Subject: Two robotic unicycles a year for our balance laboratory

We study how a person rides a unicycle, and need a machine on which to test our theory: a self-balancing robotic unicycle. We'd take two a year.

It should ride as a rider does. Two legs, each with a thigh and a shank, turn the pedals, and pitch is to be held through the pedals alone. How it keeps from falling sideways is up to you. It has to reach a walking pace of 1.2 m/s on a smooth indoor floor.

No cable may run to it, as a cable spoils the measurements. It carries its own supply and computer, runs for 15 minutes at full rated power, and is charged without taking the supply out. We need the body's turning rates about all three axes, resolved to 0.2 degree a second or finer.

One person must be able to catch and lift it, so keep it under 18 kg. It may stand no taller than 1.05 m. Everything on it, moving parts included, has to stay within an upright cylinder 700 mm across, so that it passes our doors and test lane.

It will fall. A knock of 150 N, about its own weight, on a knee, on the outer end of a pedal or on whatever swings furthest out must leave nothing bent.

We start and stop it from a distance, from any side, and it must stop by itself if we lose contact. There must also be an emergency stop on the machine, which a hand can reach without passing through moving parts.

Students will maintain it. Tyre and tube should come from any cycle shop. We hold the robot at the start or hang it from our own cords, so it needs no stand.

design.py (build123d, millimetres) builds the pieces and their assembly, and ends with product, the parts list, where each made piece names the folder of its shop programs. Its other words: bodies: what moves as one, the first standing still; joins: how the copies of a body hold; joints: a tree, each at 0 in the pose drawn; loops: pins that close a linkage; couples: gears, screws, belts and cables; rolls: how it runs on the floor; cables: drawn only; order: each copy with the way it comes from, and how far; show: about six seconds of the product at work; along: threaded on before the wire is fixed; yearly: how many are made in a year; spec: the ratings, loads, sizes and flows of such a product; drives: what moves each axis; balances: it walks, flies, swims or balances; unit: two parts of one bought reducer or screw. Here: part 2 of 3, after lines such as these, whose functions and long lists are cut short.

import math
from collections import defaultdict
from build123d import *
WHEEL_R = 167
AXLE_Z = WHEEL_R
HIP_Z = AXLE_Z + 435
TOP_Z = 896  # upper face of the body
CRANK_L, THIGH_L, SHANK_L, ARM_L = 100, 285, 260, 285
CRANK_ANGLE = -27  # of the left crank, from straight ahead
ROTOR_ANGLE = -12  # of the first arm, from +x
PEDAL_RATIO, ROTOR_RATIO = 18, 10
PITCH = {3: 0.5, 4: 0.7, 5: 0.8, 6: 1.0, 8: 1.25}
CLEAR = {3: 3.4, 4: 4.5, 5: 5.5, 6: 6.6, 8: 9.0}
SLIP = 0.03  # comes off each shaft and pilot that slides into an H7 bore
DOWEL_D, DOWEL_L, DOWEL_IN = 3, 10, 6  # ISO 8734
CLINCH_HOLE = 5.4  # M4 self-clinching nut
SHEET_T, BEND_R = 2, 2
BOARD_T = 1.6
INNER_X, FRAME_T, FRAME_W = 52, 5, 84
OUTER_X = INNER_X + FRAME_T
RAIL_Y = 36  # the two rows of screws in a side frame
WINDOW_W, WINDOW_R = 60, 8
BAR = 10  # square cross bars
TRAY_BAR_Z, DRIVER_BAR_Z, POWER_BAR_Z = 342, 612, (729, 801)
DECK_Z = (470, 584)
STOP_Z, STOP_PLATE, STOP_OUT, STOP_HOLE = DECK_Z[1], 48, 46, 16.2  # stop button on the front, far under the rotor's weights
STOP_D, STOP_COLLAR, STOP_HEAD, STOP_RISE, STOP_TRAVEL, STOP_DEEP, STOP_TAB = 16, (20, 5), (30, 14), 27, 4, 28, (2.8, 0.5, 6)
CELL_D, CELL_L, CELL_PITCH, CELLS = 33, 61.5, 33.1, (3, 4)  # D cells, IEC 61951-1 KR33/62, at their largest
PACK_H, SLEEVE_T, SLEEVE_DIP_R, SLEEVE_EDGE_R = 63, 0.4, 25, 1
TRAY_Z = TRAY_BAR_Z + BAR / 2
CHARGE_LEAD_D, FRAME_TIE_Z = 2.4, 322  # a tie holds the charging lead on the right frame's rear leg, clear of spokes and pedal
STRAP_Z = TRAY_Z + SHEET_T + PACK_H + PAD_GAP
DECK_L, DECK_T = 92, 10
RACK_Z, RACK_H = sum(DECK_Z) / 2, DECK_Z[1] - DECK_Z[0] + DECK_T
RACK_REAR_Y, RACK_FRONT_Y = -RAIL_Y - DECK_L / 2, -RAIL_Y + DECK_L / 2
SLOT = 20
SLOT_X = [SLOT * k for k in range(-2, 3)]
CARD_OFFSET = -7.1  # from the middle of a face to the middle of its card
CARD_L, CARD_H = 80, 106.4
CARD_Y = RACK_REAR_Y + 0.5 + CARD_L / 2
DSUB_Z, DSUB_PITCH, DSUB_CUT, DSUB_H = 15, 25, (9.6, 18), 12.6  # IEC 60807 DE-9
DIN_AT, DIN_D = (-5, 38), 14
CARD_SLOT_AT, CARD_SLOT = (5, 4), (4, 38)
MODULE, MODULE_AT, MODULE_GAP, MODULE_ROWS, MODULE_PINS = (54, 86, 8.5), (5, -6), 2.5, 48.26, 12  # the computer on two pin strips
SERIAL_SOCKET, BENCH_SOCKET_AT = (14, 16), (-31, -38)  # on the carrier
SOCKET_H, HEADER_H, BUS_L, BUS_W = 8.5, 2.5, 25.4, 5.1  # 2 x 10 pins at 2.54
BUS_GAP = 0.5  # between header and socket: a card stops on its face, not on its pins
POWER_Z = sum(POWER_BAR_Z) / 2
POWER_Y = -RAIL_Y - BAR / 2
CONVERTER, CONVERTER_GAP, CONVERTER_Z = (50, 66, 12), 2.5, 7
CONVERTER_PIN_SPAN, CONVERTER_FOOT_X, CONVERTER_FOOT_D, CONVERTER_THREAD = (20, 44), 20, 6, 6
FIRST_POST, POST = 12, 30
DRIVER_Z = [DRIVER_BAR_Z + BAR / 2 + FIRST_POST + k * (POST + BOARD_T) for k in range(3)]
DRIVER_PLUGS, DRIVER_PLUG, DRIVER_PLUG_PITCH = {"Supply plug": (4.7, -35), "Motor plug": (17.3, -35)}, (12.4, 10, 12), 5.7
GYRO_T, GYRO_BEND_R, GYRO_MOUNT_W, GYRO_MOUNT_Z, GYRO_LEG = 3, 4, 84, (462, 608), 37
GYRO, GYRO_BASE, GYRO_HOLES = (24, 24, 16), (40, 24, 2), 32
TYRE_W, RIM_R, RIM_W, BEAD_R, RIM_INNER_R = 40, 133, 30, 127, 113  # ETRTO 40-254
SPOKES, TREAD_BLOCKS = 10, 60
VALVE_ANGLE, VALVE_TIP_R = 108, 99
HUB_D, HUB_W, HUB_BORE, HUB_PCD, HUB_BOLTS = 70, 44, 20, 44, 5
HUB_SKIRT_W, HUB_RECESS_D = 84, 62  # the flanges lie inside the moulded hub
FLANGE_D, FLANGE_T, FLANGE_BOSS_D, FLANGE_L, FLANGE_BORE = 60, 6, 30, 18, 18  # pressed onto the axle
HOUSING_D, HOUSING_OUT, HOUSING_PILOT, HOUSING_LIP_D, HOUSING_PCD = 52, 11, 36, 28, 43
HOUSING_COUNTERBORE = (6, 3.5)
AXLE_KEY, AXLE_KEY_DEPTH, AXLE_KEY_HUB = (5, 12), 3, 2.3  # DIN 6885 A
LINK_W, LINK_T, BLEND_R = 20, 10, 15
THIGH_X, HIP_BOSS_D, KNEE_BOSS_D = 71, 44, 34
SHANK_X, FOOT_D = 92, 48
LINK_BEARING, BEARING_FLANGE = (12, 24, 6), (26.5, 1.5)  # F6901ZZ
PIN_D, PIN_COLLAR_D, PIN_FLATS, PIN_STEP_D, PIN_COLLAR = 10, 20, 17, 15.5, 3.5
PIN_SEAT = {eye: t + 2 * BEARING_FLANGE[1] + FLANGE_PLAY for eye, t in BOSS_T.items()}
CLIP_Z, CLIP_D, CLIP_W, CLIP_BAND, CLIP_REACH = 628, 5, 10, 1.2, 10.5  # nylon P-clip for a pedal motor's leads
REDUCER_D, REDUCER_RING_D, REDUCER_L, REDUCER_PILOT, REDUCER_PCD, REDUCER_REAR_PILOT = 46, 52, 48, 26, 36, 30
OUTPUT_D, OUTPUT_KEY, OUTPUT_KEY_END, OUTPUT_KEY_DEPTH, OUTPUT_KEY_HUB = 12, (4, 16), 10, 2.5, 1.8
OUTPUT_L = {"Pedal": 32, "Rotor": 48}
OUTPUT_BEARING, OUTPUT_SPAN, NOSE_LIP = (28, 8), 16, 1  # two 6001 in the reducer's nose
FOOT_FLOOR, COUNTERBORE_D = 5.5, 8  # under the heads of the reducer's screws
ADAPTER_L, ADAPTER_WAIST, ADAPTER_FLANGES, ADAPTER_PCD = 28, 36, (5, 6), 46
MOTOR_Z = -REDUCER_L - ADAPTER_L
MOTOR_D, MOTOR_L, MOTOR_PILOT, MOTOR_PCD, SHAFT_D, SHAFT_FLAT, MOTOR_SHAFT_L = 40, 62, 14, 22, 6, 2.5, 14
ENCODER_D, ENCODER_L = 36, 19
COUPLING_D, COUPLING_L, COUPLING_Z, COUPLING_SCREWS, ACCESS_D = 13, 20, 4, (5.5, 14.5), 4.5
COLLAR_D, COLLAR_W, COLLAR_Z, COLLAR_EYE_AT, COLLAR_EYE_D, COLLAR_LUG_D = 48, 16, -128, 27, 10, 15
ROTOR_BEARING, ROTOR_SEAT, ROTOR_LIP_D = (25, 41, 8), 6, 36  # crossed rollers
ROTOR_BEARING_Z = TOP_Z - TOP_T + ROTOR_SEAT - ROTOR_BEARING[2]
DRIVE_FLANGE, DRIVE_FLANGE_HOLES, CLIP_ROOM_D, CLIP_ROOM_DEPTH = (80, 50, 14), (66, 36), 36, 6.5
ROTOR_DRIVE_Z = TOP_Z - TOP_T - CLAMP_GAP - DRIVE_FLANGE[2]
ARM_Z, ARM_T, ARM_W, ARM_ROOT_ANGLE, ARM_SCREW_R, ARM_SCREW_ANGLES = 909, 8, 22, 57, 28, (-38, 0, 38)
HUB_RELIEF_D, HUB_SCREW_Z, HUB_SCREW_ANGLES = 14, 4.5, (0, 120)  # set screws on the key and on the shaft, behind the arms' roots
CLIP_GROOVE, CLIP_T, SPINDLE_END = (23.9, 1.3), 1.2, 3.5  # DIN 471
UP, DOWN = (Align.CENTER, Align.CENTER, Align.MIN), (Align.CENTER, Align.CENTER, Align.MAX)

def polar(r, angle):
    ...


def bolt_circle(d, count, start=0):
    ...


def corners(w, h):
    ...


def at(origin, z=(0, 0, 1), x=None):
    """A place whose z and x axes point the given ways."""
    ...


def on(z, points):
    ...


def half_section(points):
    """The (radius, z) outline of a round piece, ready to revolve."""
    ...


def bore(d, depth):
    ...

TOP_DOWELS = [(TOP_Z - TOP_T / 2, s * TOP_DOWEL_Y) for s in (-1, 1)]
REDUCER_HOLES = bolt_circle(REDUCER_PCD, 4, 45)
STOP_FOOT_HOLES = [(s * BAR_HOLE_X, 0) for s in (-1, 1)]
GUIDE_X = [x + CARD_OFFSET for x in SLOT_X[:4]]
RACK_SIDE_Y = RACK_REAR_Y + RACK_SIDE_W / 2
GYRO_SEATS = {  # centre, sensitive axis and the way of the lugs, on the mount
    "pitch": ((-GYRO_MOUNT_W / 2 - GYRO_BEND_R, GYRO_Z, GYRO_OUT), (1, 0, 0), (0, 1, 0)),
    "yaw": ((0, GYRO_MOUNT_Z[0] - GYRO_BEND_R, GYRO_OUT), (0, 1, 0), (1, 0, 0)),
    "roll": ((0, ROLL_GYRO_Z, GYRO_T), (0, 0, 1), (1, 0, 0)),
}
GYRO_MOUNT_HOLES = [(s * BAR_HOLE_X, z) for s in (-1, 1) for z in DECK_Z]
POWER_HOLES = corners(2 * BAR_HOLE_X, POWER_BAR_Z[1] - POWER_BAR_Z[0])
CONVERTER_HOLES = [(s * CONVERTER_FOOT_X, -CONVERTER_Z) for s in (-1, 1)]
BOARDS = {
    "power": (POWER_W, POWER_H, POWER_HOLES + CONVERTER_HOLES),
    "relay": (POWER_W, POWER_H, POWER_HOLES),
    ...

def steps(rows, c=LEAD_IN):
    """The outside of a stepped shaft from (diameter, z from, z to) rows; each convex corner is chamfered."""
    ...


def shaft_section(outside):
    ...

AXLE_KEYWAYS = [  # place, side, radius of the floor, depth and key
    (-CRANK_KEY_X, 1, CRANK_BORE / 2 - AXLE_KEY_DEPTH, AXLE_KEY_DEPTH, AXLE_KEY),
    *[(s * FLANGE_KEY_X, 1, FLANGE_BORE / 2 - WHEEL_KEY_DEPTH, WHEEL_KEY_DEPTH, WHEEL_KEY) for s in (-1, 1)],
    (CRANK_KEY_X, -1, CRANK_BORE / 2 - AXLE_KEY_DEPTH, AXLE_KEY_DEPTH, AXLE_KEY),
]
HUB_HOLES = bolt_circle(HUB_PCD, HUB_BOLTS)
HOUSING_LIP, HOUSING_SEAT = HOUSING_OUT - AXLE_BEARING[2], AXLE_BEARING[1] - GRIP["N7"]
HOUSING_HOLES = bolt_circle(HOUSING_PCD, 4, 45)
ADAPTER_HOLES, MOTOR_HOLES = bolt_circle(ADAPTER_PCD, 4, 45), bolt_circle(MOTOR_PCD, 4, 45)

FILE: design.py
# ================================================================ bought: wheel, axis along z
def make_spoked_wheel():
    w, hub = RIM_W / 2, HUB_D / 2
    with BuildPart() as wheel:
        side = [(RIM_INNER_R, 5), (RIM_INNER_R + 4, w - 3), (BEAD_R - 3, w - 1), (BEAD_R - 2, w), (RIM_R, w), (RIM_R, w - 3), (BEAD_R, w - 3), (BEAD_R, 7), (BEAD_R - 6, 4)]
        revolve(half_section([*side, *[(r, -z) for r, z in side[::-1]]]), Axis.Z)
        Cylinder(hub, HUB_SKIRT_W)
        with Locations(*[at((0, 0, s * HUB_SKIRT_W / 2), (0, 0, s)) for s in (-1, 1)]):
            bore(HUB_RECESS_D, (HUB_SKIRT_W - HUB_W) / 2)
        with BuildSketch(Plane.XZ, mode=Mode.PRIVATE) as web:
            Polygon((hub - 2, -HUB_W / 2 - 2), (RIM_INNER_R + 5, -11), (RIM_INNER_R + 5, 11), (hub - 2, HUB_W / 2 + 2), align=None)
        spoke = extrude(web.sketch, 2, both=True, mode=Mode.PRIVATE)
        with PolarLocations(0, SPOKES, VALVE_ANGLE + 180 / SPOKES):
            add(spoke)
        with BuildSketch():  # a rib along each spoke, flaring into the rim
            with PolarLocations(0, SPOKES, VALVE_ANGLE + 180 / SPOKES):
                Polygon((hub - 3, -9), (80, -13), (RIM_INNER_R, -26), (RIM_INNER_R + 2, 0), (RIM_INNER_R, 26), (80, 13), (hub - 3, 9), align=None)
        extrude(amount=2, both=True)
        with on(HUB_W / 2, [(0, 0)]):
            bore(HUB_BORE, HUB_W)
        with on(HUB_W / 2, HUB_HOLES):
            bore(CLEAR[5], HUB_W)
        with Locations(at((*polar(BEAD_R, VALVE_ANGLE), 0), (*polar(1, VALVE_ANGLE), 0), (0, 0, 1))):
            bore(8.4, 20)
    return wheel.part


TYRE_MID_R, TYRE_WALL = WHEEL_R - TYRE_W / 2, 3.5


def make_tyre():
    r, w = TYRE_W / 2, RIM_W / 2 - 3
    with BuildPart() as tyre:
        with BuildSketch(Plane.XZ):
            with Locations((TYRE_MID_R, 0)):
                Circle(r)
            with Locations((RIM_R, 0)):
                Rectangle(TYRE_W, TYRE_W + 2, align=(Align.MAX, Align.CENTER), mode=Mode.SUBTRACT)
            with Locations((BEAD_R, 0)):
                Rectangle(10, 2 * w, align=(Align.MIN, Align.CENTER))  # beads
                Rectangle(10, 2 * (w - 3), align=(Align.MIN, Align.CENTER), mode=Mode.SUBTRACT)
            with Locations((TYRE_MID_R, 0)):
                Circle(r - TYRE_WALL, mode=Mode.SUBTRACT)
                with Locations(*[polar(r, a) for a in (-33, -11, 11, 33)]):
                    Circle(1, mode=Mode.SUBTRACT)  # grooves round the crown
        revolve(axis=Axis.Z)
        notches = [Rot(0, 0, 360 * (k + (s > 0) / 2) / TREAD_BLOCKS) * Pos(TYRE_MID_R, 0, 0) * Rot(0, -s * 56, 0) * Pos(r + 0.5, 0, 0) for k in range(TREAD_BLOCKS) for s in (-1, 1)]
        with Locations(*notches):
            Box(4, 3, 10, mode=Mode.SUBTRACT)  # shoulder tread
    return tyre.part


def make_inner_tube():
    r, stem = TYRE_W / 2 - TYRE_WALL - 0.05, VALVE_TIP_R
    with BuildPart() as tube:
        with BuildSketch(Plane.XZ):
            for wall, mode in ((0, Mode.ADD), (1, Mode.SUBTRACT)):
                with BuildSketch(mode=mode):
                    with Locations((TYRE_MID_R, 0)):
                        Circle(r - wall)
                    with Locations((RIM_R + wall, 0)):
                        Rectangle(r, 2 * r, align=(Align.MAX, Align.CENTER), mode=Mode.SUBTRACT)
        revolve(axis=Axis.Z)
        with Locations(at((*polar(stem, VALVE_ANGLE), 0), (*polar(1, VALVE_ANGLE), 0), (0, 0, 1))):
            Cylinder(4, RIM_R + 0.5 - stem, align=UP)  # valve stem
            Cylinder(1.5, RIM_R + 3 - stem, align=UP, mode=Mode.SUBTRACT)
    return tube.part


def make_valve_cap():
    with BuildPart() as cap:
        Cylinder(5, 13, align=UP)
        fillet(cap.edges().group_by(Axis.Z)[-1], 2)
        Cylinder(4, 7, align=UP, mode=Mode.SUBTRACT)
    return cap.part


# ================================================================ bought: drive units
def round_piece(points):
    with BuildPart() as piece:
        revolve(half_section(points), Axis.Z)
    return piece.part


NOSE_L = NOSE_LIP + OUTPUT_SPAN + OUTPUT_BEARING[1]
OUTPUT_PLATE_Z, BALL_TRACK_Z, BALL_TRACK_D = -31, -42, 28


def make_reducer_case():
    nose, ring, end, seat = REDUCER_D, REDUCER_RING_D, -REDUCER_L, OUTPUT_BEARING[0] / 2
    rows = [(REDUCER_REAR_PILOT - SLIP, end - 2, end), (ring, end, -42), (42, -42, -37), (ring - 2, -37, -31), (nose - 2, -31, -25), (ring, -25, -18), (nose, -18, 0), (REDUCER_PILOT - SLIP, 0, 3)]
    with BuildPart() as case:
        revolve(shaft_section(steps(rows)), Axis.Z)
        room = [(6.2, 3), (6.2, 0), (seat - 3, 0), (seat - 3, -NOSE_LIP), (seat, -NOSE_LIP), (seat, -NOSE_L - 0.5), (19, -NOSE_L - 0.5), (19, BALL_TRACK_Z), (8, BALL_TRACK_Z), (8, -47), (3.2, -47), (3.2, end - 2)]
        revolve(half_section([(0, 3), *room, (0, end - 2)]), Axis.Z, mode=Mode.SUBTRACT)
        with Locations((0, 0, BALL_TRACK_Z)):
            Torus(BALL_TRACK_D / 2, 1.7, mode=Mode.SUBTRACT)  # fixed cycloid track
        with on(0, REDUCER_HOLES):
            bore(4, 9)
        with on(-42, ADAPTER_HOLES):
            bore(3, 6)
    return case.part


def make_reducer_output(kind):
    """Keyed shaft, its two bearings drawn as collars, and the plate that the balls of the offset coupling drive."""
    (d, width), plate = OUTPUT_BEARING, -NOSE_L - 1
    inner, outer, face = width - NOSE_L, OUTPUT_SPAN - NOSE_L, -NOSE_LIP - 0.1
    rows = [(36, OUTPUT_PLATE_Z, plate), (15, plate, -NOSE_L), (d - 0.1, -NOSE_L, inner), (15, inner, outer), (d - 0.1, outer, face), (OUTPUT_D - SLIP, face, OUTPUT_L[kind])]
    with BuildPart() as output:
        revolve(shaft_section(steps(rows)), Axis.Z)
        with BuildSketch(Plane(output_key_seat(kind))):
            SlotOverall(OUTPUT_KEY[1], OUTPUT_KEY[0])
        extrude(amount=OUTPUT_KEY_DEPTH, mode=Mode.SUBTRACT)
        with Locations((0, 0, OUTPUT_PLATE_Z)):
            Torus(BALL_TRACK_D / 2, 1.7, mode=Mode.SUBTRACT)
    return output.part


def output_key_seat(kind):
    return at((OUTPUT_D / 2 - OUTPUT_KEY_DEPTH, 0, OUTPUT_L[kind] - OUTPUT_KEY_END), (1, 0, 0), (0, 0, 1))


def shaft_flat(z0, z1):
    with Locations((SHAFT_FLAT, 0, z0)):
        Box(SHAFT_D, SHAFT_D, z1 - z0, align=(Align.MIN, Align.CENTER, Align.MIN), mode=Mode.SUBTRACT)


def make_reducer_input():
    """Input shaft with its bearing, the eccentric plate and both rings of balls."""
    r, end = (SHAFT_D - SLIP) / 2, MOTOR_Z + MOTOR_SHAFT_L + 0.5
    with BuildPart() as shaft:
        revolve(half_section([(0, end), (r - 0.3, end), (r, end + 0.3), (r, -46.9), (7.95, -46.9), (7.95, BALL_TRACK_Z), (5, BALL_TRACK_Z), (5, OUTPUT_PLATE_Z - 2), (0, OUTPUT_PLATE_Z - 2)]), Axis.Z)
        with Locations((0.8, 0, (OUTPUT_PLATE_Z + BALL_TRACK_Z) / 2)):
            Cylinder(17.5, 8.4)
        for z, count in ((BALL_TRACK_Z + 0.4, 19), (OUTPUT_PLATE_Z - 0.4, 8)):
            with on(z, bolt_circle(BALL_TRACK_D, count)):
                Sphere(1.25)
        shaft_flat(end, end + 9)
    return shaft.part


def make_motor_case():
    """z = 0 is the motor's face. Can, magnets and brush end."""
    with BuildPart() as case:
        revolve(shaft_section(steps([(MOTOR_D - 1, -MOTOR_L, -52), (MOTOR_D, -52, 0), (MOTOR_PILOT - SLIP, 0, 2)], 0.25)), Axis.Z)
        revolve(half_section([(0, 2), (3.03, 2), (3.03, -6), (18, -6), (18, -10), (13.5, -10), (13.5, -44), (18, -44), (18, -50), (6, -50), (6, -58), (3.03, -58), (3.03, -MOTOR_L), (0, -MOTOR_L)]), Axis.Z, mode=Mode.SUBTRACT)
        with on(0, MOTOR_HOLES):
            bore(3, 5)
    return case.part


def make_motor_armature():
    r, tip = (SHAFT_D - SLIP) / 2, MOTOR_SHAFT_L
    with BuildPart() as armature:
        revolve(half_section([(0, -73), (r, -73), (r, -57.9), (5.5, -57.9), (5.5, -48), (11, -48), (13, -44), (13, -10), (11, -7), (4.5, -7), (4.5, -6.1), (r, -6.1), (r, tip - 0.3), (r - 0.3, tip), (0, tip)]), Axis.Z)
        shaft_flat(tip - 9, tip)
    return armature.part


def make_encoder_case():
    with BuildPart() as case:
        with Locations((0, 0, -MOTOR_L)):
            Cylinder(ENCODER_D / 2, ENCODER_L, align=DOWN)
            fillet(case.edges().group_by(Axis.Z)[0], 2)
            bore(ENCODER_D - 4, ENCODER_L - 2)
        with Locations((14, 0, -MOTOR_L - 12)):
            Box(10, 10, 3)  # read head and lead outlet
    return case.part


def make_encoder_disc():
    r = (SHAFT_D - SLIP) / 2
    return round_piece([(r, -72), (6, -72), (6, -71.5), (13, -71.5), (13, -71), (6, -71), (6, -65), (r, -65)])


# ================================================================ bought: bearings and fasteners
def inner_ring(d, outside, width):
    return round_piece([(d / 2 + 0.3, 0), (outside / 2, 0), (outside / 2, width), (d / 2 + 0.3, width), (d / 2, width - 0.3), (d / 2, 0.3)])


def outer_ring(inside, d, width, flange=None):
    """With its shields, which lie 0.3 below the faces."""
    r, land = d / 2, (inside + d) / 4 + 0.3
    rim = [(flange[0] / 2, 0), (flange[0] / 2, flange[1]), (r, flange[1])] if flange else [(r - 0.3, 0), (r, 0.3)]
    return round_piece([(inside / 2, 0.3), (land, 0.3), (land, 0), *rim, (r, width - 0.3), (r - 0.3, width), (land, width), (land, width - 0.3), (inside / 2, width - 0.3)])


ROLLER_R = sum(ROTOR_BEARING[:2]) / 4


def make_rotor_bearing_inner():
    """With its rollers, drawn as one ridge."""
    (d, _, b), r = ROTOR_BEARING, ROLLER_R
    return round_piece([(d / 2 + 0.4, 0), (r - 0.4, 0), (r - 0.4, 1.9), (r - 0.15, 1.9), (r + 1.95, b / 2), (r - 0.15, b - 1.9), (r - 0.4, b - 1.9), (r - 0.4, b), (d / 2 + 0.4, b), (d / 2, b - 0.4), (d / 2, 0.4)])


def make_rotor_bearing_outer():
    (_, d, b), r = ROTOR_BEARING, ROLLER_R
    return round_piece([(r + 0.1, 0), (d / 2 - 0.4, 0), (d / 2, 0.4), (d / 2, b - 0.4), (d / 2 - 0.4, b), (r + 0.1, b), (r + 0.1, b - 1.9), (r + 2.2, b / 2), (r + 0.1, 1.9)])


def make_circlip():
    r = CLIP_GROOVE[0] / 2
    with BuildPart() as clip:
        with BuildSketch():
            with Locations((0, 0.5)):
                Circle(r + 2.5)
            with Locations((0, -r + 1)):
                Rectangle(13, 5.4, align=(Align.CENTER, Align.MAX))
            Circle(r + 4.4, mode=Mode.INTERSECT)
            Circle(r, mode=Mode.SUBTRACT)
            Rectangle(3.6, 2 * r, align=(Align.CENTER, Align.MAX), mode=Mode.SUBTRACT)
            with Locations((-4, -r - 1.6), (4, -r - 1.6)):
                Circle(1, mode=Mode.SUBTRACT)
        extrude(amount=CLIP_T)
    return clip.part


def make_dowel():
    return round_piece([(0, 0), (DOWEL_D / 2 - 0.15, 0), (DOWEL_D / 2, 0.5), (DOWEL_D / 2, DOWEL_L - 0.5), (DOWEL_D / 2 - 0.3, DOWEL_L), (0, DOWEL_L)])


def key(width, length):
    with BuildPart() as bar:
        with BuildSketch():
            SlotOverall(length, width)
        extrude(amount=width)
    return bar.part


def screw(kind, m, length):
    """Origin under the head (on top of a countersunk or set screw), shank to -z."""
    r, tip = m / 2, 0.12 * m
    d, h, socket = {"ISO4762": {3: (5.5, 3, 2.5), 4: (7, 4, 3), 5: (8.5, 5, 4)}, "ISO7380": {3: (5.7, 1.65, 2), 4: (7.6, 2.2, 2.5), 8: (14, 4.4, 5)}, "ISO10642": {4: (8.96, 0, 2.5)}, "ISO4026": {3: (3, 0, 1.5), 4: (4, 0, 2), 5: (5, 0, 2.5)}}[kind][m]
    head = {
        "ISO4762": [(r, 0), (d / 2, 0), (d / 2, 0.9 * h), (d / 2 - 0.1 * h, h)],
        "ISO7380": [(r, 0), (d / 2, 0), (d / 2, 0.15 * h), (0.45 * d, 0.42 * h), (0.35 * d, 0.78 * h), (0.22 * d, h)],
        "ISO10642": [(r, r - d / 2), (d / 2, 0)],
        "ISO4026": [(r, 0)],
    }[kind]
    with BuildPart() as piece:
        revolve(half_section([(0, -length), (r - tip, -length), (r, tip - length), *head, (0, h)]), Axis.Z)
        with BuildSketch(Plane.XY.offset(h)):
            RegularPolygon(socket / 2, 6, major_radius=False)
        extrude(amount=-(0.55 * h or 0.45 * m), mode=Mode.SUBTRACT)
    return piece.part


def lock_nut(m):
    flats, hexagon, height = {5: (8, 4.7, 6.2), 6: (10, 5.2, 7), 8: (13, 6.8, 9.2)}[m]
    with BuildPart() as nut:
        with BuildSketch():
            RegularPolygon(flats / 2, 6, major_radius=False)
        extrude(amount=hexagon)
        with Locations((0, 0, hexagon)):
            Cone(0.47 * flats, 0.4 * flats, height - hexagon, align=UP)
        with Locations((0, 0, height)):
            bore(m, height)
    return nut.part


def make_clinch_nut():
    return round_piece([(2, -0.9), (CLINCH_HOLE / 2, -0.9), (CLINCH_HOLE / 2, 0), (3.95, 0), (3.95, 2), (2, 2)])


STUD = 6


def standoff(length, stud=STUD):
    with BuildPart() as post:
        with BuildSketch():
            RegularPolygon(5.5 / 2, 6, major_radius=False)
        extrude(amount=length)
        Cylinder(1.5, stud, align=DOWN)
        with Locations((0, 0, length)):
            bore(3, min(6, length - 1))
    return post.part


BUNDLE = 6  # height of the leads on a link


def cable_tie(loop, head):
    """A band drawn tight round the loop, with its head on the +x side."""
    with BuildPart() as tie:
        with BuildSketch():
            Polygon(*loop, align=None)
            offset(amount=1.2)
            Polygon(*loop, align=None, mode=Mode.SUBTRACT)
        extrude(amount=1.8, both=True)
        with Locations((loop[0][0] + 2.8, head)):
            Box(4.6, 6.4, 6.2)
    return tie.part


def make_cable_tie(beside=0):
    """Drawn round a link (x across, y outward from its inner face), the leads on it, and what lies beside it."""
    w, top = LINK_W / 2, LINK_T + BUNDLE
    far = [(-w - beside + 3, top), (-w - beside, top - 3), (-w - beside, 3), (-w - beside + 3, 0)] if beside else [(-5.5, top), (-w, LINK_T), (-w, 0)]
    return cable_tie([(w, 0), (w, LINK_T), (5.5, top), *far], LINK_T / 2 + 1)


def make_frame_tie():
    """Drawn round the rear leg of a side frame (x forward, y inward from its outer face) and the charging lead behind it."""
    w = (FRAME_W - WINDOW_W) / 4
    back = -w - CHARGE_LEAD_D
    return cable_tie([(w, 0), (w, FRAME_T), (back, FRAME_T), (back, 0)], FRAME_T / 2)


def make_lead_clip():
    """Drawn shut: the loop lies along y over the origin, the screw at +x."""
    r = CLIP_D / 2 + CLIP_BAND
    with BuildPart() as clip:
        with BuildSketch(Plane.XZ):
            with Locations((0, r)):
                Circle(r)
            Rectangle(CLIP_REACH + CLIP_W / 2, 2 * CLIP_BAND, align=Align.MIN)
            with Locations((0, r)):
                Circle(CLIP_D / 2, mode=Mode.SUBTRACT)
        extrude(amount=CLIP_W / 2, both=True)
        fillet(clip.edges().filter_by(Axis.Z).group_by(Axis.X)[-1], 4)
        with on(2 * CLIP_BAND, [(CLIP_REACH, 0)]):
            bore(4.4, 2 * CLIP_BAND)
    return clip.part


# ================================================================ bought: electrics
CELL_SPOTS = [((i - (CELLS[0] - 1) / 2) * CELL_PITCH, (j - (CELLS[1] - 1) / 2) * CELL_PITCH) for i in range(CELLS[0]) for j in range(CELLS[1])[:: (-1) ** i]]


def make_cells():
    """Twelve D cells, alternately up and down, in series through welded nickel strips."""
    with BuildPart() as cells:
        for k, (x, y) in enumerate(CELL_SPOTS):
            with Locations(at((x, y, CELL_L * (k % 2)), (0, 0, (-1) ** k))):
                Cylinder(CELL_D / 2, CELL_L - 1.5, align=UP)
                Cylinder(4.5, CELL_L, align=UP)
        for k, (a, b) in enumerate(zip(CELL_SPOTS, CELL_SPOTS[1:])):
            with BuildSketch(Plane.XY.offset((CELL_L - 0.3) * (1 - k % 2))):
                SlotCenterPoint(((a[0] + b[0]) / 2, (a[1] + b[1]) / 2), b, 8)
            extrude(amount=0.3)
    return cells.part


PACK_FLOOR = 1
PACK_OUTLETS = [(-32, 21), (24, -54)]  # for the power leads and the charging lead


def make_pack_sleeve():
    """Shrunk on, so that it dips between the cells."""
    with BuildPart() as pack:
        with BuildSketch() as skin:
            Rectangle(*[(n - 1) * CELL_PITCH for n in CELLS])
            with Locations(*CELL_SPOTS):
                Circle(CELL_PITCH / 2 + SLEEVE_T)
            fillet([v for v in skin.vertices() if sum(math.dist((v.X, v.Y), spot) < CELL_PITCH / 2 + 1 for spot in CELL_SPOTS) == 2], SLEEVE_DIP_R)
        extrude(amount=PACK_H)
        fillet(pack.edges().group_by(Axis.Z)[0], SLEEVE_EDGE_R)
        with BuildSketch(Plane.XY.offset(PACK_FLOOR)):
            add(skin.sketch)
            offset(amount=-SLEEVE_T)
        extrude(amount=CELL_L, mode=Mode.SUBTRACT)
        with on(PACK_H, PACK_OUTLETS):
            bore(12, 1)
    return pack.part


SWITCH_TABS, SWITCH_REACH = (0, 7), 17


def make_switch_housing():
    """21 x 15 rocker switch: the rim seats on z = 0, the rocker tips along x."""
    with BuildPart() as housing:
        Box(21, 15, 2, align=UP)
        fillet(housing.edges().filter_by(Axis.Z), 1)
        Box(18.9, 12.7, 12.5, align=DOWN)
        with BuildSketch(Plane.XZ):
            Polygon((9.4, -0.8), (9.7, -SHEET_T), (10.15, -2.9), (9.4, -8), align=None)  # snap wedges
            mirror(about=Plane.YZ)
        extrude(amount=2.9, both=True)
        with Locations((0, 0, -4.6)):
            Box(14.4, 9.4, 7, align=UP, mode=Mode.SUBTRACT)
        with on(-12.5, [(x, 0) for x in SWITCH_TABS]):
            Box(0.8, 4.8, SWITCH_REACH - 12.5, align=DOWN)
    return housing.part


def make_switch_rocker():
    with BuildPart() as rocker:
        with BuildSketch(Plane.XZ):
            Polygon((-7, -2), (0, -4.6), (7, -2), (7, 5), (0, 2.6), (-7, 2.4), align=None)
        extrude(amount=4.5, both=True)
    return rocker.part


def snap_in(d, length):
    """A round panel fitting with a domed lens and a barb behind the sheet."""
    r = d / 2
    return round_piece([(0, -length), (r - 0.4, -length), (r + 0.35, -SHEET_T - 0.5), (r + 0.35, -SHEET_T), (r - 0.05, -SHEET_T), (r - 0.05, 0), (r + 1, 0), (r + 1, 1), (0.75 * r, 1.5), (0.5 * r, 1.5 + 0.4 * r), (0, 1.5 + 0.55 * r)])


def make_collar_grommet():
    r, bore_r, lip, rim = COLLAR_EYE_D / 2, 4, 1.5, 6.5
    return round_piece([(bore_r, -lip), (rim - 1, -lip), (rim, 0), (r, 0), (r, COLLAR_W), (rim, COLLAR_W), (rim - 1, COLLAR_W + lip), (bore_r, COLLAR_W + lip)])


STOP_NUT_H, STOP_THREAD, STOP_STEM_D = 4, 9.5, 13
STOP_TABS = [(0, -6.6), (0, 6.6)]


def make_stop_body():
    """The collar seats on z = 0."""
    with BuildPart() as body:
        Cylinder(STOP_COLLAR[0] / 2, STOP_COLLAR[1], align=UP)
        fillet(body.edges().group_by(Axis.Z)[-1], 1.2)
        Cylinder(STOP_D / 2, STOP_THREAD, align=DOWN)
        with Locations((0, 0, STOP_COLLAR[1])):
            bore(STOP_STEM_D + 0.3, STOP_TRAVEL + 1)
    return body.part


def make_stop_head():
    with BuildPart() as head:
        with Locations((0, 0, STOP_RISE)):
            Cylinder(STOP_HEAD[0] / 2, STOP_HEAD[1], align=DOWN)
            fillet(head.edges().group_by(Axis.Z)[-1], STOP_HEAD[1] / 2)
            fillet(head.edges().group_by(Axis.Z)[0], 1.5)
            Cylinder(STOP_STEM_D / 2, STOP_RISE - STOP_COLLAR[1] + 1, align=DOWN)
    return head.part


def make_stop_nut():
    with BuildPart() as nut, Locations((0, 0, -SHEET_T)):
        Cylinder(STOP_COLLAR[0] / 2, STOP_NUT_H, align=DOWN)
        with PolarLocations(STOP_COLLAR[0] / 2, 12):
            bore(2, STOP_NUT_H)
        bore(STOP_D, STOP_NUT_H)
    return nut.part


def make_stop_contacts():
    with BuildPart() as contacts:
        with Locations((0, 0, -STOP_THREAD)):
            Box(STOP_COLLAR[0], STOP_COLLAR[0], 6, align=DOWN)
            fillet(contacts.edges().filter_by(Axis.Z), 2)
            Box(17.3, 17.8, STOP_DEEP - STOP_THREAD, align=DOWN)
        with on(-STOP_DEEP, STOP_TABS):
            Box(*STOP_TAB, align=DOWN)
    return contacts.part


CONVERTER_PINS, CONVERTER_FEET = corners(*CONVERTER_PIN_SPAN), [(x, 0) for x, _ in CONVERTER_HOLES]


def make_converter():
    w, h, t = CONVERTER
    with BuildPart() as converter:
        with Locations((0, 0, CONVERTER_GAP)):
            Box(w, h, t, align=UP)
        fillet(converter.edges().filter_by(Axis.Z), 2)
        chamfer(converter.faces().sort_by(Axis.Z)[-1].edges(), 0.8)
        with Locations(*CONVERTER_PINS):
            Cylinder(1.5, CONVERTER_GAP, align=UP)  # shoulders of the pins
        with Locations(*CONVERTER_FEET):
            Cylinder(CONVERTER_FOOT_D / 2, CONVERTER_GAP, align=UP)
            Cylinder(1.5, CONVERTER_THREAD, align=UP, mode=Mode.SUBTRACT)
    return converter.part


def make_driver_plug():
    """Two poles, for the supply or for the motor."""
    w, l, h = DRIVER_PLUG
    with BuildPart() as plug:
        Box(w, l, h, align=UP)
        fillet(plug.edges().filter_by(Axis.Z), 1)
        with Locations((0, -l / 2, h / 2)):
            Box(4, 2, 8)  # latch
        with Locations((0, 0, h)), GridLocations(DRIVER_PLUG_PITCH, 0, 2, 1):
            bore(3.2, 2)
    return plug.part


def make_gyro():
    with BuildPart() as gyro:
        with BuildSketch():
            RectangleRounded(*GYRO_BASE[:2], 4)
        extrude(amount=GYRO_BASE[2])
        with BuildSketch():
            RectangleRounded(*GYRO[:2], 3)
        extrude(amount=GYRO[2])
        chamfer(gyro.faces().sort_by(Axis.Z)[-1].edges(), 1)
        with on(GYRO_BASE[2], [(-GYRO_HOLES / 2, 0), (GYRO_HOLES / 2, 0)]):
            bore(CLEAR[3], GYRO_BASE[2])
    return gyro.part


DSUB_HOLES = [(0, -DSUB_PITCH / 2), (0, DSUB_PITCH / 2)]
JACK_L, HOOD_L = 5, 34


def make_dsub_socket():
    """z = 0 is the flange's face."""
    with BuildPart() as socket:
        Box(DSUB_H, 30.8, 12, align=DOWN)
        with BuildSketch():
            RectangleRounded(7.9, 16.3, 2.5)
        extrude(amount=6)
        with on(0, DSUB_HOLES):
            bore(3, 6)
    return socket.part


def make_dsub_plug():
    """z = 0 lies on the jack posts; its two thumb screws are captive."""
    with BuildPart() as plug:
        with BuildSketch(Plane.YZ):
            Polygon((-15.5, 0), (15.5, 0), (15.5, 9), (9.5, 13), (6.5, HOOD_L), (-6.5, HOOD_L), (-9.5, 13), (-15.5, 9), align=None)
        extrude(amount=7.5, both=True)
        chamfer(plug.edges().filter_by(Axis.X, reverse=True).filter_by(lambda e: e.center().Z > 1), 1)
        with BuildSketch():
            RectangleRounded(9, 17.4, 3)
            RectangleRounded(8, 16.4, 2.5, mode=Mode.SUBTRACT)
        extrude(amount=-4.5)
        with Locations(*DSUB_HOLES):
            Cylinder(1.5, 3.5, align=DOWN)
            Cylinder(2.5, 24, align=UP)
    return plug.part


def make_bus_socket():
    with BuildPart() as socket:
        Box(BUS_W, BUS_L, SOCKET_H, align=UP)
        with Locations((0, 0, SOCKET_H)), GridLocations(2.54, 2.54, 2, 10):
            Box(0.64, 0.64, 6.5, align=DOWN, mode=Mode.SUBTRACT)
    return socket.part


def make_bus_header():
    """z = 0 faces the socket; the pins bend down to the card behind the body."""
    with BuildPart() as header:
        Box(BUS_W, BUS_L, HEADER_H + 4.5, align=UP)
        with GridLocations(2.54, 2.54, 2, 10):
            Box(0.64, 0.64, 6, align=DOWN)
    return header.part


FACE_RISE = SLOT / 2 - CARD_OFFSET + BOARD_T / 2  # from the carrier's underside to the middle of its double face
MODULE_STRIPS = [(MODULE_AT[0] + s * MODULE_ROWS / 2, MODULE_AT[1]) for s in (-1, 1)]


def make_computer():
    """The card-sized computer with its memory card bay, in the coordinates of its carrier."""
    bay = CARD_L / 2 + MODULE_STRIPS[0][0]
    with BuildPart() as computer:
        with on(BOARD_T + MODULE_GAP, [MODULE_AT]):
            Box(*MODULE, align=UP)
        with on(BOARD_T, MODULE_STRIPS):
            Box(2.54, 2.54 * MODULE_PINS, MODULE_GAP, align=UP)
        with Locations((-CARD_L / 2, CARD_SLOT_AT[1], BOARD_T + MODULE_GAP)):
            Box(bay, CARD_SLOT[1] + 4, FACE_RISE + CARD_SLOT_AT[0] + 1.5 - MODULE_GAP, align=(Align.MIN, Align.CENTER, Align.MIN))
    return computer.part


def make_serial_socket():
    """In the coordinates of the carrier."""
    with BuildPart() as socket:
        with Locations((-CARD_L / 2, DIN_AT[1], BOARD_T)):
            Box(*SERIAL_SOCKET, FACE_RISE + DIN_AT[0] + 7, align=(Align.MIN, Align.CENTER, Align.MIN))
        with Locations(at((-CARD_L / 2, DIN_AT[1], FACE_RISE + DIN_AT[0]), (-1, 0, 0))):
            Cylinder(DIN_D / 2 - 0.3, 4.5, align=UP)
            Cylinder(DIN_D / 2 - 1.5, 4.5, align=UP, mode=Mode.SUBTRACT)
    return socket.part


CONNECTOR, CONNECTOR_AT = (22, LINK_T + BUNDLE, 46), 165


def pod(w, t, length, r):
    """A moulded connector on a lead, along z."""
    with BuildPart() as body:
        Box(w, t, length)
        fillet(body.edges(), r)
        with BuildSketch():  # where its halves meet
            Rectangle(w + 2, t + 2)
            RectangleRounded(w - 1.5, t - 1.5, r - 0.75, mode=Mode.SUBTRACT)
        extrude(amount=0.5, both=True, mode=Mode.SUBTRACT)
    return body.part


# ================================================================ the pieces, and where each copy stands
ALUMINIUM, SHEET_ALLOY = "aluminium 6061-T6", "aluminium 5052-H32"
PIECES, PLACES, BODIES, JOINS = {}, defaultdict(list), defaultdict(list), []


def made(name, material, finish):
    PIECES[name] = {"folder": name.lower().replace(" ", "_"), "material": material, "finish": finish}


def bought(name, unit, material=None, finish=None, grams=None, **more):
    PIECES[name] = {"bought": unit, **{k: v for k, v in (("material", material), ("finish", finish), ("grams", grams)) if v}, **more}


def thread(male, m, points, z0, z1):
    return [{"male": male, "d": m, "pitch": PITCH[m], "from": [x, y, z0], "to": [x, y, z1]} for x, y in points]


for name in ("Left frame", "Right frame", "Cross bar", "Top plate", "Drive flange", "Rack deck", "Hub flange", "Axle housing", "Axle spacer", "Crank", "Thigh", "Shank", "Hip bracket", "Motor adapter", "Lead collar", "Rotor hub", "Rotor arm"):
    made(name, ALUMINIUM, "aluminium")
for name in ("Top panel", "Switch panel", "Front panel", "Battery tray", "Battery strap", "Gyro mount"):
    made(name, SHEET_ALLOY, "aluminium")
for name in ("Card face", "Computer face", "Rack side", "Receiver plate"):
    made(name, SHEET_ALLOY, "#c3cac2 paint")
made("Stop bracket", SHEET_ALLOY, "yellow paint")
for name in ("Axle", "Link pin", "Hip pin"):
    made(name, "steel C45", "blackened steel")
for name in ("Bearing spacer", "Hip spacer", "Axle cap", "Coupling"):
    made(name, "stainless steel 303", "stainless steel")
made("Weight", "mild steel S235", "blackened steel")
for name in ("Battery pad", "End pad"):
    made(name, "foam", "black foam")
for name in ("Power board", "Relay board"):
    made(name, "FR4", "#e2c894 plastic")
for name in ("Driver board", "Axis card", "Computer carrier", "Backplane"):
    made(name, "FR4", "#14401f plastic")

WHEEL_UNIT = "14 inch moulded cycle wheel with tyre 40-254 and inner tube"
bought("Spoked wheel", WHEEL_UNIT, "PA6-GF30", "#5b8fe6 plastic", 620)
bought("Tyre", WHEEL_UNIT, "rubber", "black rubber", 380)
bought("Inner tube", WHEEL_UNIT, "rubber", "black rubber", 100, threads=[{"male": True, "d": 8, "pitch": 0.8, "from": [*polar(VALVE_TIP_R, VALVE_ANGLE), 0], "to": [*polar(VALVE_TIP_R + 8, VALVE_ANGLE), 0]}])
bought("Valve cap", WHEEL_UNIT, "PP", "white plastic", 1, threads=[{"male": False, "d": 8, "pitch": 0.8, "from": [0, 0, 0], "to": [0, 0, 7]}])
for name, ratio, grams in (("Pedal", PEDAL_RATIO, 155), ("Rotor", ROTOR_RATIO, 169)):
    unit = f"cycloidal ball reducer 1:{ratio}, 52 mm, 12 mm keyed output {OUTPUT_L[name]} long on two 6001, static tilting moment 35 N m"
    bought(f"{name} reducer case", unit, "aluminium", "aluminium", 185, threads=thread(False, 4, REDUCER_HOLES, 0, -9) + thread(False, 3, ADAPTER_HOLES, -REDUCER_L, -42))
    bought(f"{name} reducer output", unit, "steel", "ground steel", grams)
    bought(f"{name} reducer input", unit, "steel", "ground steel", 85)
MOTOR_UNIT = "DC servo motor 14.4 V 60 W, 3000 rpm, with 500-pulse encoder"
bought("Motor case", MOTOR_UNIT, "steel", "#15171f paint", 290, threads=thread(False, 3, MOTOR_HOLES, 0, -5))
bought("Motor armature", MOTOR_UNIT, "steel", "copper", 165)
bought("Encoder case", MOTOR_UNIT, "PBT", "black plastic", 15)
bought("Encoder disc", MOTOR_UNIT, "aluminium", "aluminium", 3)
bought("Axle bearing inner", "BEARING 6002")
bought("Axle bearing outer", "BEARING 6002")
for ring, grams in (("inner", 4), ("outer", 8)):
    bought(f"Link bearing {ring}", "flanged ball bearing F6901ZZ 12 x 24 x 6", "bearing steel", "ground steel", grams)
for ring, grams in (("inner", 21), ("outer", 29)):
    bought(f"Rotor bearing {ring}", "crossed roller bearing 25 x 41 x 8, split outer ring, 3.83 kN", "bearing steel", "ground steel", grams)
bought("Circlip", "shaft circlip DIN 471 25 x 1.2, groove 23.9 x 1.3", "spring steel", "blackened spring steel", 1.9)
bought("Axle key", "parallel key DIN6885 A 5 x 5 x 12, steel C45", "steel C45", "bright steel", 2.1)
bought("Wheel key", "parallel key DIN6885 A 6 x 6 x 14, steel C45", "steel C45", "bright steel", 3.6)
bought("Dowel", "hardened dowel pin 3 m6 x 10, steel, ISO 8734", "hardened steel, 60 HRC", "ground steel", 0.55)
bought("Output key", "parallel key DIN6885 A 4 x 4 x 16, steel C45", "steel C45", "bright steel", 1.9)
for name, length, grams in (("Short standoff", FIRST_POST, 2.7), ("Long standoff", POST, 6.7), ("Jack post", JACK_L, 1.2)):
    bought(name, f"nickel-plated brass spacer post M3, male-female, {length} long", "brass", "nickel", grams, threads=thread(True, 3, [(0, 0)], 0, -STUD) + thread(False, 3, [(0, 0)], length, length - min(6, length - 1)))
for name in ("Cable tie", "Connector tie", "Frame tie"):
    bought(name, "nylon cable tie, 3.6 wide", "pa66", "natural white nylon", 0.7, flexible=True)
PACK_UNIT = "NiCd battery pack 14.4 V 5 Ah, 12 D cells, with 50 A strap fuse, thermal cut-out and a charging lead fused at 5 A"
bought("Battery sleeve", PACK_UNIT, "PVC", "#f0a028 plastic", 28)
bought("Battery cells", PACK_UNIT, "steel", "nickel", 1872)
SWITCH_UNIT = "snap-in miniature rocker switch with solder lugs, 1-pole, 16 A at 14 V DC"
bought("Switch housing", SWITCH_UNIT, "pa66", "black plastic", 3)
bought("Main rocker", SWITCH_UNIT, "pa66", "black plastic", 1)
bought("Drive rocker", SWITCH_UNIT, "pa66", "white plastic", 1)
STOP_UNIT = "emergency stop button 16 mm, 30 mm head, twist release, 1 NC"
bought("Stop body", STOP_UNIT, "pa6", "black plastic", 5, threads=[{"male": True, "d": STOP_D, "pitch": 1, "from": [0, 0, -STOP_THREAD], "to": [0, 0, -0.5]}])
bought("Stop head", STOP_UNIT, "pa6", "red plastic", 6)
bought("Stop nut", STOP_UNIT, "pa6", "grey plastic", 1.5, threads=[{"male": False, "d": STOP_D, "pitch": 1, "from": [0, 0, -SHEET_T - STOP_NUT_H], "to": [0, 0, -SHEET_T]}])
bought("Stop contacts", STOP_UNIT, "pa6", "grey plastic", 5)
bought("Run lamp", "snap-in panel LED 6 mm, 5 V, red", "PC", "#b06050 plastic", 1)

bought("Infrared receiver", "snap-in infrared receiver 12 mm, 38 kHz, 5 V, sees 45 degrees to either side", "PC", "#2a1018 plastic", 3)
bought("Converter", "DC-DC converter module 9-18 V to 5 V, 20 W, in a heat-spreading case with two M3 feet", "aluminium", "aluminium", 85, threads=thread(False, 3, CONVERTER_FEET, 0, CONVERTER_THREAD))
for name, coding in zip(DRIVER_PLUGS, "AB"):
    bought(name, f"keyed 2-pole power connector with crimp contacts, 5.7 pitch, 23 A, coding {coding}", "pa66", "white plastic", 3)
bought("Rate gyro", "vibrating rate gyro sensor 5 V, 0.1 deg/s", "aluminium", "dark grey paint", 25)
bought("Encoder socket", "D-sub DE-9 socket, right angle, for boards", "steel", "nickel", 9, threads=thread(False, 3, DSUB_HOLES, 0, -6))
bought("Encoder plug", "D-sub DE-9 plug with hood and thumb screws", "ABS", "#d4d8d2 plastic", 18, threads=thread(True, 3, DSUB_HOLES, 0, -3.5))
bought("Bus socket", "board-to-board socket, 20 contacts at 2.54, upright", "PBT", "black plastic", 1.6)
bought("Bus header", "board-to-board header, 20 pins at 2.54, right angle", "PBT", "black plastic", 1.5)
bought("Card computer", "card computer module, 32 bit, 75 MHz, 5 V 4 W, with memory card bay, on two pin strips", "FR4", "#2c3a34 plastic", 90)
bought("Serial socket", "mini-DIN socket, 4-pole, right angle, for boards", "PBT", "black plastic", 6)
bought("Leg connector", "keyed inline connector, 6-pole", "pa66", "#24282a plastic", 14)
bought("Collar grommet", "flanged rubber cable sleeve 10 x 8, 16 long", "rubber", "black rubber", 1)
bought("Lead clip", "nylon P-clip 5 mm, 10 wide, M4, natural", "pa6", "natural white nylon", 0.6, flexible=True)
bought("Lead plug", "keyed 2-pole battery plug, 15 A", "pa66", "white plastic", 4)
bought("Bench plug", "keyed 2-pole plug for 5 V, coded so that the charger's socket won't take it", "pa66", "white plastic", 4)

# Screws and set screws in rotor, drives, cranks, axle ends, axle housings and hip brackets go in with medium thread-locker.
FASTENERS = {
    "Screw M3x6": ("ISO4762", 3, 6),
    "Screw M3x8": ("ISO4762", 3, 8),
    "Screw M3x12": ("ISO4762", 3, 12),
    "Screw M3x35": ("ISO4762", 3, 35),
    "Screw M4x12": ("ISO4762", 4, 12),
    "Screw M4x20": ("ISO4762", 4, 20),
    "Screw M5x16": ("ISO4762", 5, 16),
    "Screw M5x25": ("ISO4762", 5, 25),
    "Screw M5x65": ("ISO4762", 5, 65),
    "Button screw M3x6": ("ISO7380", 3, 6),
    "Button screw M4x6": ("ISO7380", 4, 6),
    "Button screw M4x8": ("ISO7380", 4, 8),
    "Button screw M4x10": ("ISO7380", 4, 10),
    "Button screw M4x12": ("ISO7380", 4, 12),
    "Button screw M8x25": ("ISO7380", 8, 25),
    "Countersunk screw M4x12": ("ISO10642", 4, 12),
    "Set screw M3x4": ("ISO4026", 3, 4),
    "Set screw M4x4": ("ISO4026", 4, 4),
    "Set screw M5x10": ("ISO4026", 5, 10),
}
for name, (kind, m, length) in FASTENERS.items():
    bought(name, f"{kind} M{m}x{length}", finish="stainless steel")
for m in (5, 6, 8):
    bought(f"Lock nut M{m}", f"ISO7040 M{m}")
WASHERS = {4: (4.3, 9, 0.8), 6: (6.4, 18, 1.6), 8: (8.4, 16, 1.6)}
for m in (4, 8):
    bought(f"Washer M{m}", f"ISO7089 M{m}")
bought("Washer M6", "large or penny washer ISO7093 M6, 18 x 1.6, zinc steel", "mild steel", "zinc steel", 2.8)
bought("Clinch nut", "CLINCH M4")

X, Y, Z = Vector(1, 0, 0), Vector(0, 1, 0), Vector(0, 0, 1)
FLIP = Rot(180, 0, 0)
SIDES = {"left": -1, "right": 1}


def copy(piece, place, body="frame"):
    PLACES[piece].append(place)
    BODIES[body].append(f"{piece}-{len(PLACES[piece])}")
    return BODIES[body][-1]


def point(place, x=0, y=0, z=0):
    return (place * Pos(x, y, z)).position


def way(place, x=0, y=0, z=1):
    return point(place, x, y, z) - place.position


def listed(v):
    return [round(c, 4) + 0.0 for c in v]


def put(copies, direction=None, travel=60):
    step = {"put": [copies] if isinstance(copies, str) else list(copies)}
    return {**step, "from": listed(direction), "travel": travel} if direction else step


def group(name, inside, direction=None, travel=200):
    return [{"group": name, "steps": inside}, put("@" + name, direction, travel)]


def fit(piece, places, body="frame", travel=None):
    """Copies that go in along their own -z, as one step."""
    return put([copy(piece, p, body) for p in places], way(places[0]), travel or (FASTENERS[piece][2] + 10 if piece in FASTENERS else 40))


def spots(place, z, points, flip=False):
    return [place * Pos(x, y, z) * (FLIP if flip else Location()) for x, y in points]


def join(a, b, how):
    JOINS.append([a, b, how])


def knee_of(pedal):
    """Where thigh and shank meet, ahead of the body."""
    reach = pedal - Vector(0, 0, HIP_Z)
    along = (THIGH_L**2 - SHANK_L**2 + reach.length**2) / (2 * reach.length)
    return Vector(0, 0, HIP_Z) + reach.normalized() * along + X.cross(reach.normalized()) * math.sqrt(THIGH_L**2 - along**2)


AXLE_AT, HIP_AT = Vector(0, 0, AXLE_Z), Vector(0, 0, HIP_Z)
CRANK_WAY = {s: Vector(0, *polar(-s, CRANK_ANGLE)) for s in (-1, 1)}
PEDAL_AT = {s: AXLE_AT + CRANK_WAY[s] * CRANK_L for s in (-1, 1)}
KNEE_AT = {s: knee_of(PEDAL_AT[s]) for s in (-1, 1)}
WHEEL = at(AXLE_AT, X, CRANK_WAY[-1])
THIGH = {s: at(HIP_AT + X * (s * THIGH_X), X * s, KNEE_AT[s] - HIP_AT) for s in (-1, 1)}
SHANK = {s: at(PEDAL_AT[s] + X * (s * (SHANK_X + LINK_T)), X * -s, KNEE_AT[s] - PEDAL_AT[s]) for s in (-1, 1)}
ROTOR_DRIVE = Pos(0, 0, ROTOR_DRIVE_Z)
ROTOR = Pos(0, 0, ARM_Z) * Rot(0, 0, ROTOR_ANGLE)
DRIVE_PARTS = {}


def drive_steps(name, kind, place, output, fixed, driven):
    """Motor, adapter, coupling and reducer. The armature's body is called after the joint."""
    motor, out, spin = place * Pos(0, 0, MOTOR_Z), way(place), f"{name} motor"
    unit = [copy("Motor case", motor, fixed), copy("Motor armature", motor, spin), copy("Encoder case", motor, fixed), copy("Encoder disc", motor, spin)]
    gear = [copy(f"{kind} reducer case", place, fixed), copy(f"{kind} reducer output", output, driven), copy(f"{kind} reducer input", place, spin)]
    DRIVE_PARTS[name] = {"motor": unit[:2], "gear": [gear[2], gear[1]], "case": gear[0], "output": gear[1]}
    grubs = [fit("Set screw M3x4", [motor * at((SHAFT_FLAT + 4, 0, COUPLING_Z + z), X)], spin, 30) for z in COUPLING_SCREWS]
    return [
        put(unit),
        put(copy("Motor adapter", motor, fixed), out),
        fit("Screw M3x8", spots(motor, ADAPTER_FLANGES[0], MOTOR_HOLES), fixed, 40),
        put(copy("Coupling", motor * Pos(0, 0, COUPLING_Z), spin), out),
        grubs[0],
        put(gear, out),
        fit("Screw M3x35", spots(motor, 0, ADAPTER_HOLES, flip=True), fixed, 130),
        grubs[1],
        fit("Output key", [output * output_key_seat(kind)], driven),
    ]


def pin_steps(piece, place, body):
    """A link pin and the nut on its tail."""
    tail = place * Pos(0, 0, -LINK_T) * FLIP
    return [put(copy(piece, place, body), way(place)), fit("Washer M8", [tail], body), fit("Lock nut M8", [tail * Pos(0, 0, WASHERS[8][2])], body)]


def nose_steps(eye, place, body):
    nose = place * Pos(0, 0, PIN_COLLAR + PIN_SEAT[eye])
    return [fit("Washer M6", [nose], body), fit("Lock nut M6", [nose * Pos(0, 0, WASHERS[6][2])], body)]


def bearing_steps(eye, spacer, place, pin_body, thigh, thigh_body):
    """Two flanged bearings in one eye of a thigh; a flat punch on both its rings presses the second down onto the spacer."""
    found = []
    for seat in (place * Pos(0, 0, PIN_COLLAR), place * Pos(0, 0, PIN_COLLAR + PIN_SEAT[eye]) * FLIP):
        rings = [copy("Link bearing outer", seat, thigh_body), copy("Link bearing inner", seat, pin_body)]
        join(rings[0], thigh, "press")
        found.append(put(rings, -way(seat), 30))
    return [found[0], fit(spacer, [place * Pos(0, 0, PIN_COLLAR + LINK_BEARING[2])], pin_body), found[1]]


def frame_screws(s, piece, holes, under=0):
    return fit(piece, [at((s * (OUTER_X + under), y, z), X * s) for z, y in holes])


def clinch_steps(sheet, place, holes):
    """A nut pressed in behind each hole."""
    found = [fit("Clinch nut", [place * at(*hole) * Pos(0, 0, -SHEET_T) * FLIP], travel=10) for hole in holes]
    JOINS.extend([step["put"][0], sheet, "press"] for step in found)
    return found


def bar(z, s, facing=Z):
    return copy("Cross bar", at((0, s * RAIL_Y, z), facing))


def dowel_steps(piece, holes):
    """Dowels pressed into both ends of a cross piece."""
    found = [fit("Dowel", [at((s * (INNER_X - DOWEL_IN), y, z), X * s) for z, y in holes], travel=15) for s in (-1, 1)]
    JOINS.extend([dowel, piece, "press"] for step in found for dowel in step["put"])
    return found


def board_on_bars(s, place, flip):
    """Each bar is screwed to the board, which squares and spaces it."""
    found = []
    for z in POWER_BAR_Z:
        holes = [hole for hole in POWER_HOLES if abs(point(place, *hole).Z - z) < 1]
        found += [put(bar(z, s, Y), Y * -s, 30), fit("Button screw M3x6", spots(place, 0 if flip else BOARD_T, holes, flip))]
    return found


# ---- wheel on its axle
AXLE = copy("Axle", WHEEL, "wheel")
VALVE = WHEEL * at((*polar(VALVE_TIP_R + 7, VALVE_ANGLE), 0), (*polar(-1, VALVE_ANGLE), 0), Z)
AXLE_KEYS = [fit("Axle key" if size == AXLE_KEY else "Wheel key", [WHEEL * at((side * floor, 0, z), X * side, Z)], "wheel", 12) for z, side, floor, _, size in AXLE_KEYWAYS]
HUB_FLANGES = [fit("Hub flange", [p], "wheel", 90) for p in (WHEEL * Pos(0, 0, HUB_W / 2), WHEEL * FLIP * Pos(0, 0, HUB_W / 2))]
JOINS.extend([step["put"][0], AXLE, "press"] for step in HUB_FLANGES)
wheel_steps = [
    put([copy("Spoked wheel", WHEEL, "wheel"), copy("Tyre", WHEEL, "wheel"), copy("Inner tube", WHEEL, "wheel"), copy("Valve cap", VALVE, "wheel")]),
    put(AXLE, X, 200),
    *AXLE_KEYS[1:3],
    *HUB_FLANGES,
    fit("Screw M5x65", spots(WHEEL, -HUB_W / 2 - FLANGE_T, HUB_HOLES, flip=True), "wheel"),
    fit("Lock nut M5", spots(WHEEL, HUB_W / 2 + FLANGE_T, HUB_HOLES), "wheel"),
]


# ---- each housing slides on and off by hand with its bearing; with cranks and housings off, the wheel slides out of the fork
def housing_steps(side, s):
    housing = at(AXLE_AT + X * (s * (OUTER_X + HOUSING_OUT)), X * -s)
    seat, cup = housing * Pos(0, 0, HOUSING_LIP), copy("Axle housing", housing)
    rings = [copy("Axle bearing outer", seat), copy("Axle bearing inner", seat, "wheel")]
    join(rings[0], cup, "press")
    return [*group(f"{side} housing", [put(cup), put(rings, X * -s)], X * s, 50), fit("Screw M3x12", spots(housing, HOUSING_COUNTERBORE[1], HOUSING_HOLES, flip=True))]


FRAMES = {s: copy(f"{side.capitalize()} frame", at((s * INNER_X, 0, 0), X * s, Z)) for side, s in SIDES.items()}

# ---- top plate with the rotor's bearing and drive
TOP_PLATE, HUB = copy("Top plate", Pos(0, 0, TOP_Z) * FLIP), copy("Rotor hub", ROTOR, "rotor")
ROTOR_RINGS = [copy("Rotor bearing outer", Pos(0, 0, ROTOR_BEARING_Z)), copy("Rotor bearing inner", Pos(0, 0, ROTOR_BEARING_Z), "rotor")]
CLIP = copy("Circlip", Pos(0, 0, ROTOR_BEARING_Z - CLIP_T), "rotor")
join(ROTOR_RINGS[1], HUB, "press")
join(CLIP, HUB, "snap")
rotor_drive_steps = [
    *drive_steps("rotor", "Rotor", ROTOR_DRIVE, ROTOR_DRIVE * Rot(0, 0, ROTOR_ANGLE), "frame", "rotor"),
    fit("Drive flange", [ROTOR_DRIVE]),
    fit("Screw M4x12", spots(ROTOR_DRIVE, FOOT_FLOOR, REDUCER_HOLES), travel=40),
]
head_steps = [
    put(TOP_PLATE),
    *dowel_steps(TOP_PLATE, TOP_DOWELS),
    put(ROTOR_RINGS, -Z),
    put(HUB, Z),
    put(CLIP, -Z, 20),
    *group("rotor drive", rotor_drive_steps, -Z, 60),
    fit("Screw M4x20", spots(ROTOR_DRIVE, 0, corners(*DRIVE_FLANGE_HOLES), flip=True)),
]
for angle, tip in zip(HUB_SCREW_ANGLES, (OUTPUT_D / 2 - OUTPUT_KEY_DEPTH + OUTPUT_KEY[0], (OUTPUT_D - SLIP) / 2)):
    head_steps.append(fit("Set screw M5x10", [ROTOR * Rot(0, 0, angle) * at((tip + FASTENERS["Set screw M5x10"][2], 0, HUB_SCREW_Z), X)], "rotor", 30))

# ---- three drivers stacked on two bars
stack_steps = [put([bar(DRIVER_BAR_Z, s) for s in (-1, 1)])]
for k, z in enumerate(DRIVER_Z):
    stack_steps.append(fit("Long standoff" if k else "Short standoff", spots(Location(), z - (POST if k else FIRST_POST), BOARDS["driver"][2])))
    board, plugs = copy("Driver board", Pos(0, 0, z)), [copy(name, Pos(*spot, z + BOARD_T)) for name, spot in DRIVER_PLUGS.items()]
    JOINS.extend([plug, board, "solder"] for plug in plugs)
    stack_steps += group(f"driver {k + 1}", [put(board), *[put(plug, Z) for plug in plugs]], Z, 40)
stack_steps.append(fit("Button screw M3x6", spots(Location(), DRIVER_Z[-1] + BOARD_T, BOARDS["driver"][2])))

# ---- power board on the two rear bars, its converter facing out; relay board on the two front bars, its parts facing out
POWER = at((0, POWER_Y - BOARD_T, POWER_Z), Y)
POWER_BOARD, CONVERTER_COPY = copy("Power board", POWER), copy("Converter", at((0, POWER_Y - BOARD_T, POWER_Z + CONVERTER_Z), -Y))
join(CONVERTER_COPY, POWER_BOARD, "solder")
power_steps = [put(POWER_BOARD), put(CONVERTER_COPY, -Y), fit("Button screw M3x6", spots(POWER, BOARD_T, CONVERTER_HOLES)), *board_on_bars(-1, POWER, True)]
RELAY = at((0, -POWER_Y, POWER_Z), Y, -X)
relay_steps = [put(copy("Relay board", RELAY)), *board_on_bars(1, RELAY, False)]

# ---- rack: backplane, three axis cards and the computer
BACKPLANE = at((0, RACK_FRONT_Y + BOARD_T, RACK_Z), -Y)
BUS_X = [x + BOARD_T / 2 + BUS_W / 2 for x in GUIDE_X]
BACKPLANE_COPY = copy("Backplane", BACKPLANE)
SOCKETS = [copy("Bus socket", BACKPLANE * Pos(x, 0, BOARD_T)) for x in BUS_X]
DECKS = [copy("Rack deck", place) for place in (Pos(0, -RAIL_Y, DECK_Z[0] - DECK_T / 2), Pos(0, -RAIL_Y, DECK_Z[1] + DECK_T / 2) * FLIP)]
backplane_steps = [*group("backplane", [put(BACKPLANE_COPY), put(SOCKETS, -Y)], Y, 60), fit("Button screw M3x6", spots(BACKPLANE, 0, BOARDS["backplane"][2], flip=True))]
CARDS = [at((x - BOARD_T / 2, CARD_Y, RACK_Z), X, Y) for x in GUIDE_X]
rack_steps, plug_steps = [], []
for k, socket in enumerate(SOCKETS):
    card = copy("Axis card" if k < 3 else "Computer carrier", CARDS[k])
    header = copy("Bus header", BACKPLANE * Pos(BUS_X[k], 0, BOARD_T + SOCKET_H + BUS_GAP))
    join(socket, BACKPLANE_COPY, "solder")
    join(header, card, "solder")
    inside = [put(card), put(header, X)]
    if k < 3:
        face = at((SLOT_X[k], RACK_REAR_Y, RACK_Z), -Y)
        dsub = copy("Encoder socket", face * Pos(0, DSUB_Z))
        join(dsub, card, "solder")
        inside += [put(dsub, X), fit("Card face", [face]), fit("Jack post", spots(face * Pos(0, DSUB_Z), SHEET_T, DSUB_HOLES))]
        plug_steps.append(fit("Encoder plug", [face * Pos(0, DSUB_Z, SHEET_T + JACK_L)]))
    else:
        for part in (copy("Card computer", CARDS[k]), copy("Serial socket", CARDS[k])):
            join(part, card, "solder")
            inside.append(put(part, X))
    rack_steps += group(f"card {k + 1}", inside, -Y, 120)
rack_steps += [
    fit("Computer face", [at((SLOT_X[3] + SLOT / 2, RACK_REAR_Y, RACK_Z), -Y)]),
    fit("Button screw M3x6", [at((x, RACK_REAR_Y - SHEET_T, z), -Y) for x in SLOT_X for z in DECK_Z]),
]
for s in (-1, 1):
    rack_steps += [
        put(copy("Rack side", at((s * (INNER_X + SHEET_T / 2) - SHEET_T / 2, RACK_SIDE_Y, RACK_Z), X, Y)), X * s),
        fit("Button screw M4x8", [at((s * (INNER_X + SHEET_T), -2 * RAIL_Y, z), X * s) for z in DECK_Z]),
    ]

# ---- gyros and stop button, on two front bars
GYRO_MOUNT = at((0, RAIL_Y + BAR / 2, 0), Y, -X)
gyro_steps = [put(copy("Gyro mount", GYRO_MOUNT))]
for centre, axis, lugs in GYRO_SEATS.values():
    seat = GYRO_MOUNT * at(centre, axis, lugs)
    gyro_steps += [fit("Rate gyro", [seat], travel=30), fit("Screw M3x6", spots(seat, GYRO_BASE[2], [(-GYRO_HOLES / 2, 0), (GYRO_HOLES / 2, 0)]))]
STOP_BRACKET = GYRO_MOUNT * Pos(0, STOP_Z, GYRO_T)
STOP = STOP_BRACKET * Pos(0, 0, STOP_OUT)
stop_steps = [put(copy("Stop bracket", STOP_BRACKET)), put([copy("Stop body", STOP), copy("Stop head", STOP)], Y), put(copy("Stop nut", STOP), -Y), put(copy("Stop contacts", STOP), -Y)]
gyro_steps += [
    put(bar(DECK_Z[0], 1, Y), -Y, 30),
    fit("Screw M3x8", spots(GYRO_MOUNT, GYRO_T, [hole for hole in GYRO_MOUNT_HOLES if hole[1] != STOP_Z]), travel=50),
    put(bar(STOP_Z, 1, Y), -Y, 30),
    *group("stop button", stop_steps, Y, 60),
    fit("Screw M3x12", spots(STOP_BRACKET, SHEET_T, STOP_FOOT_HOLES), travel=60),
]

# ---- battery
PACK_Z = TRAY_Z + SHEET_T
TRAY, STRAP = copy("Battery tray", Pos(0, 0, TRAY_Z)), copy("Battery strap", at((0, 0, STRAP_Z + SHEET_T), -Z, Y))
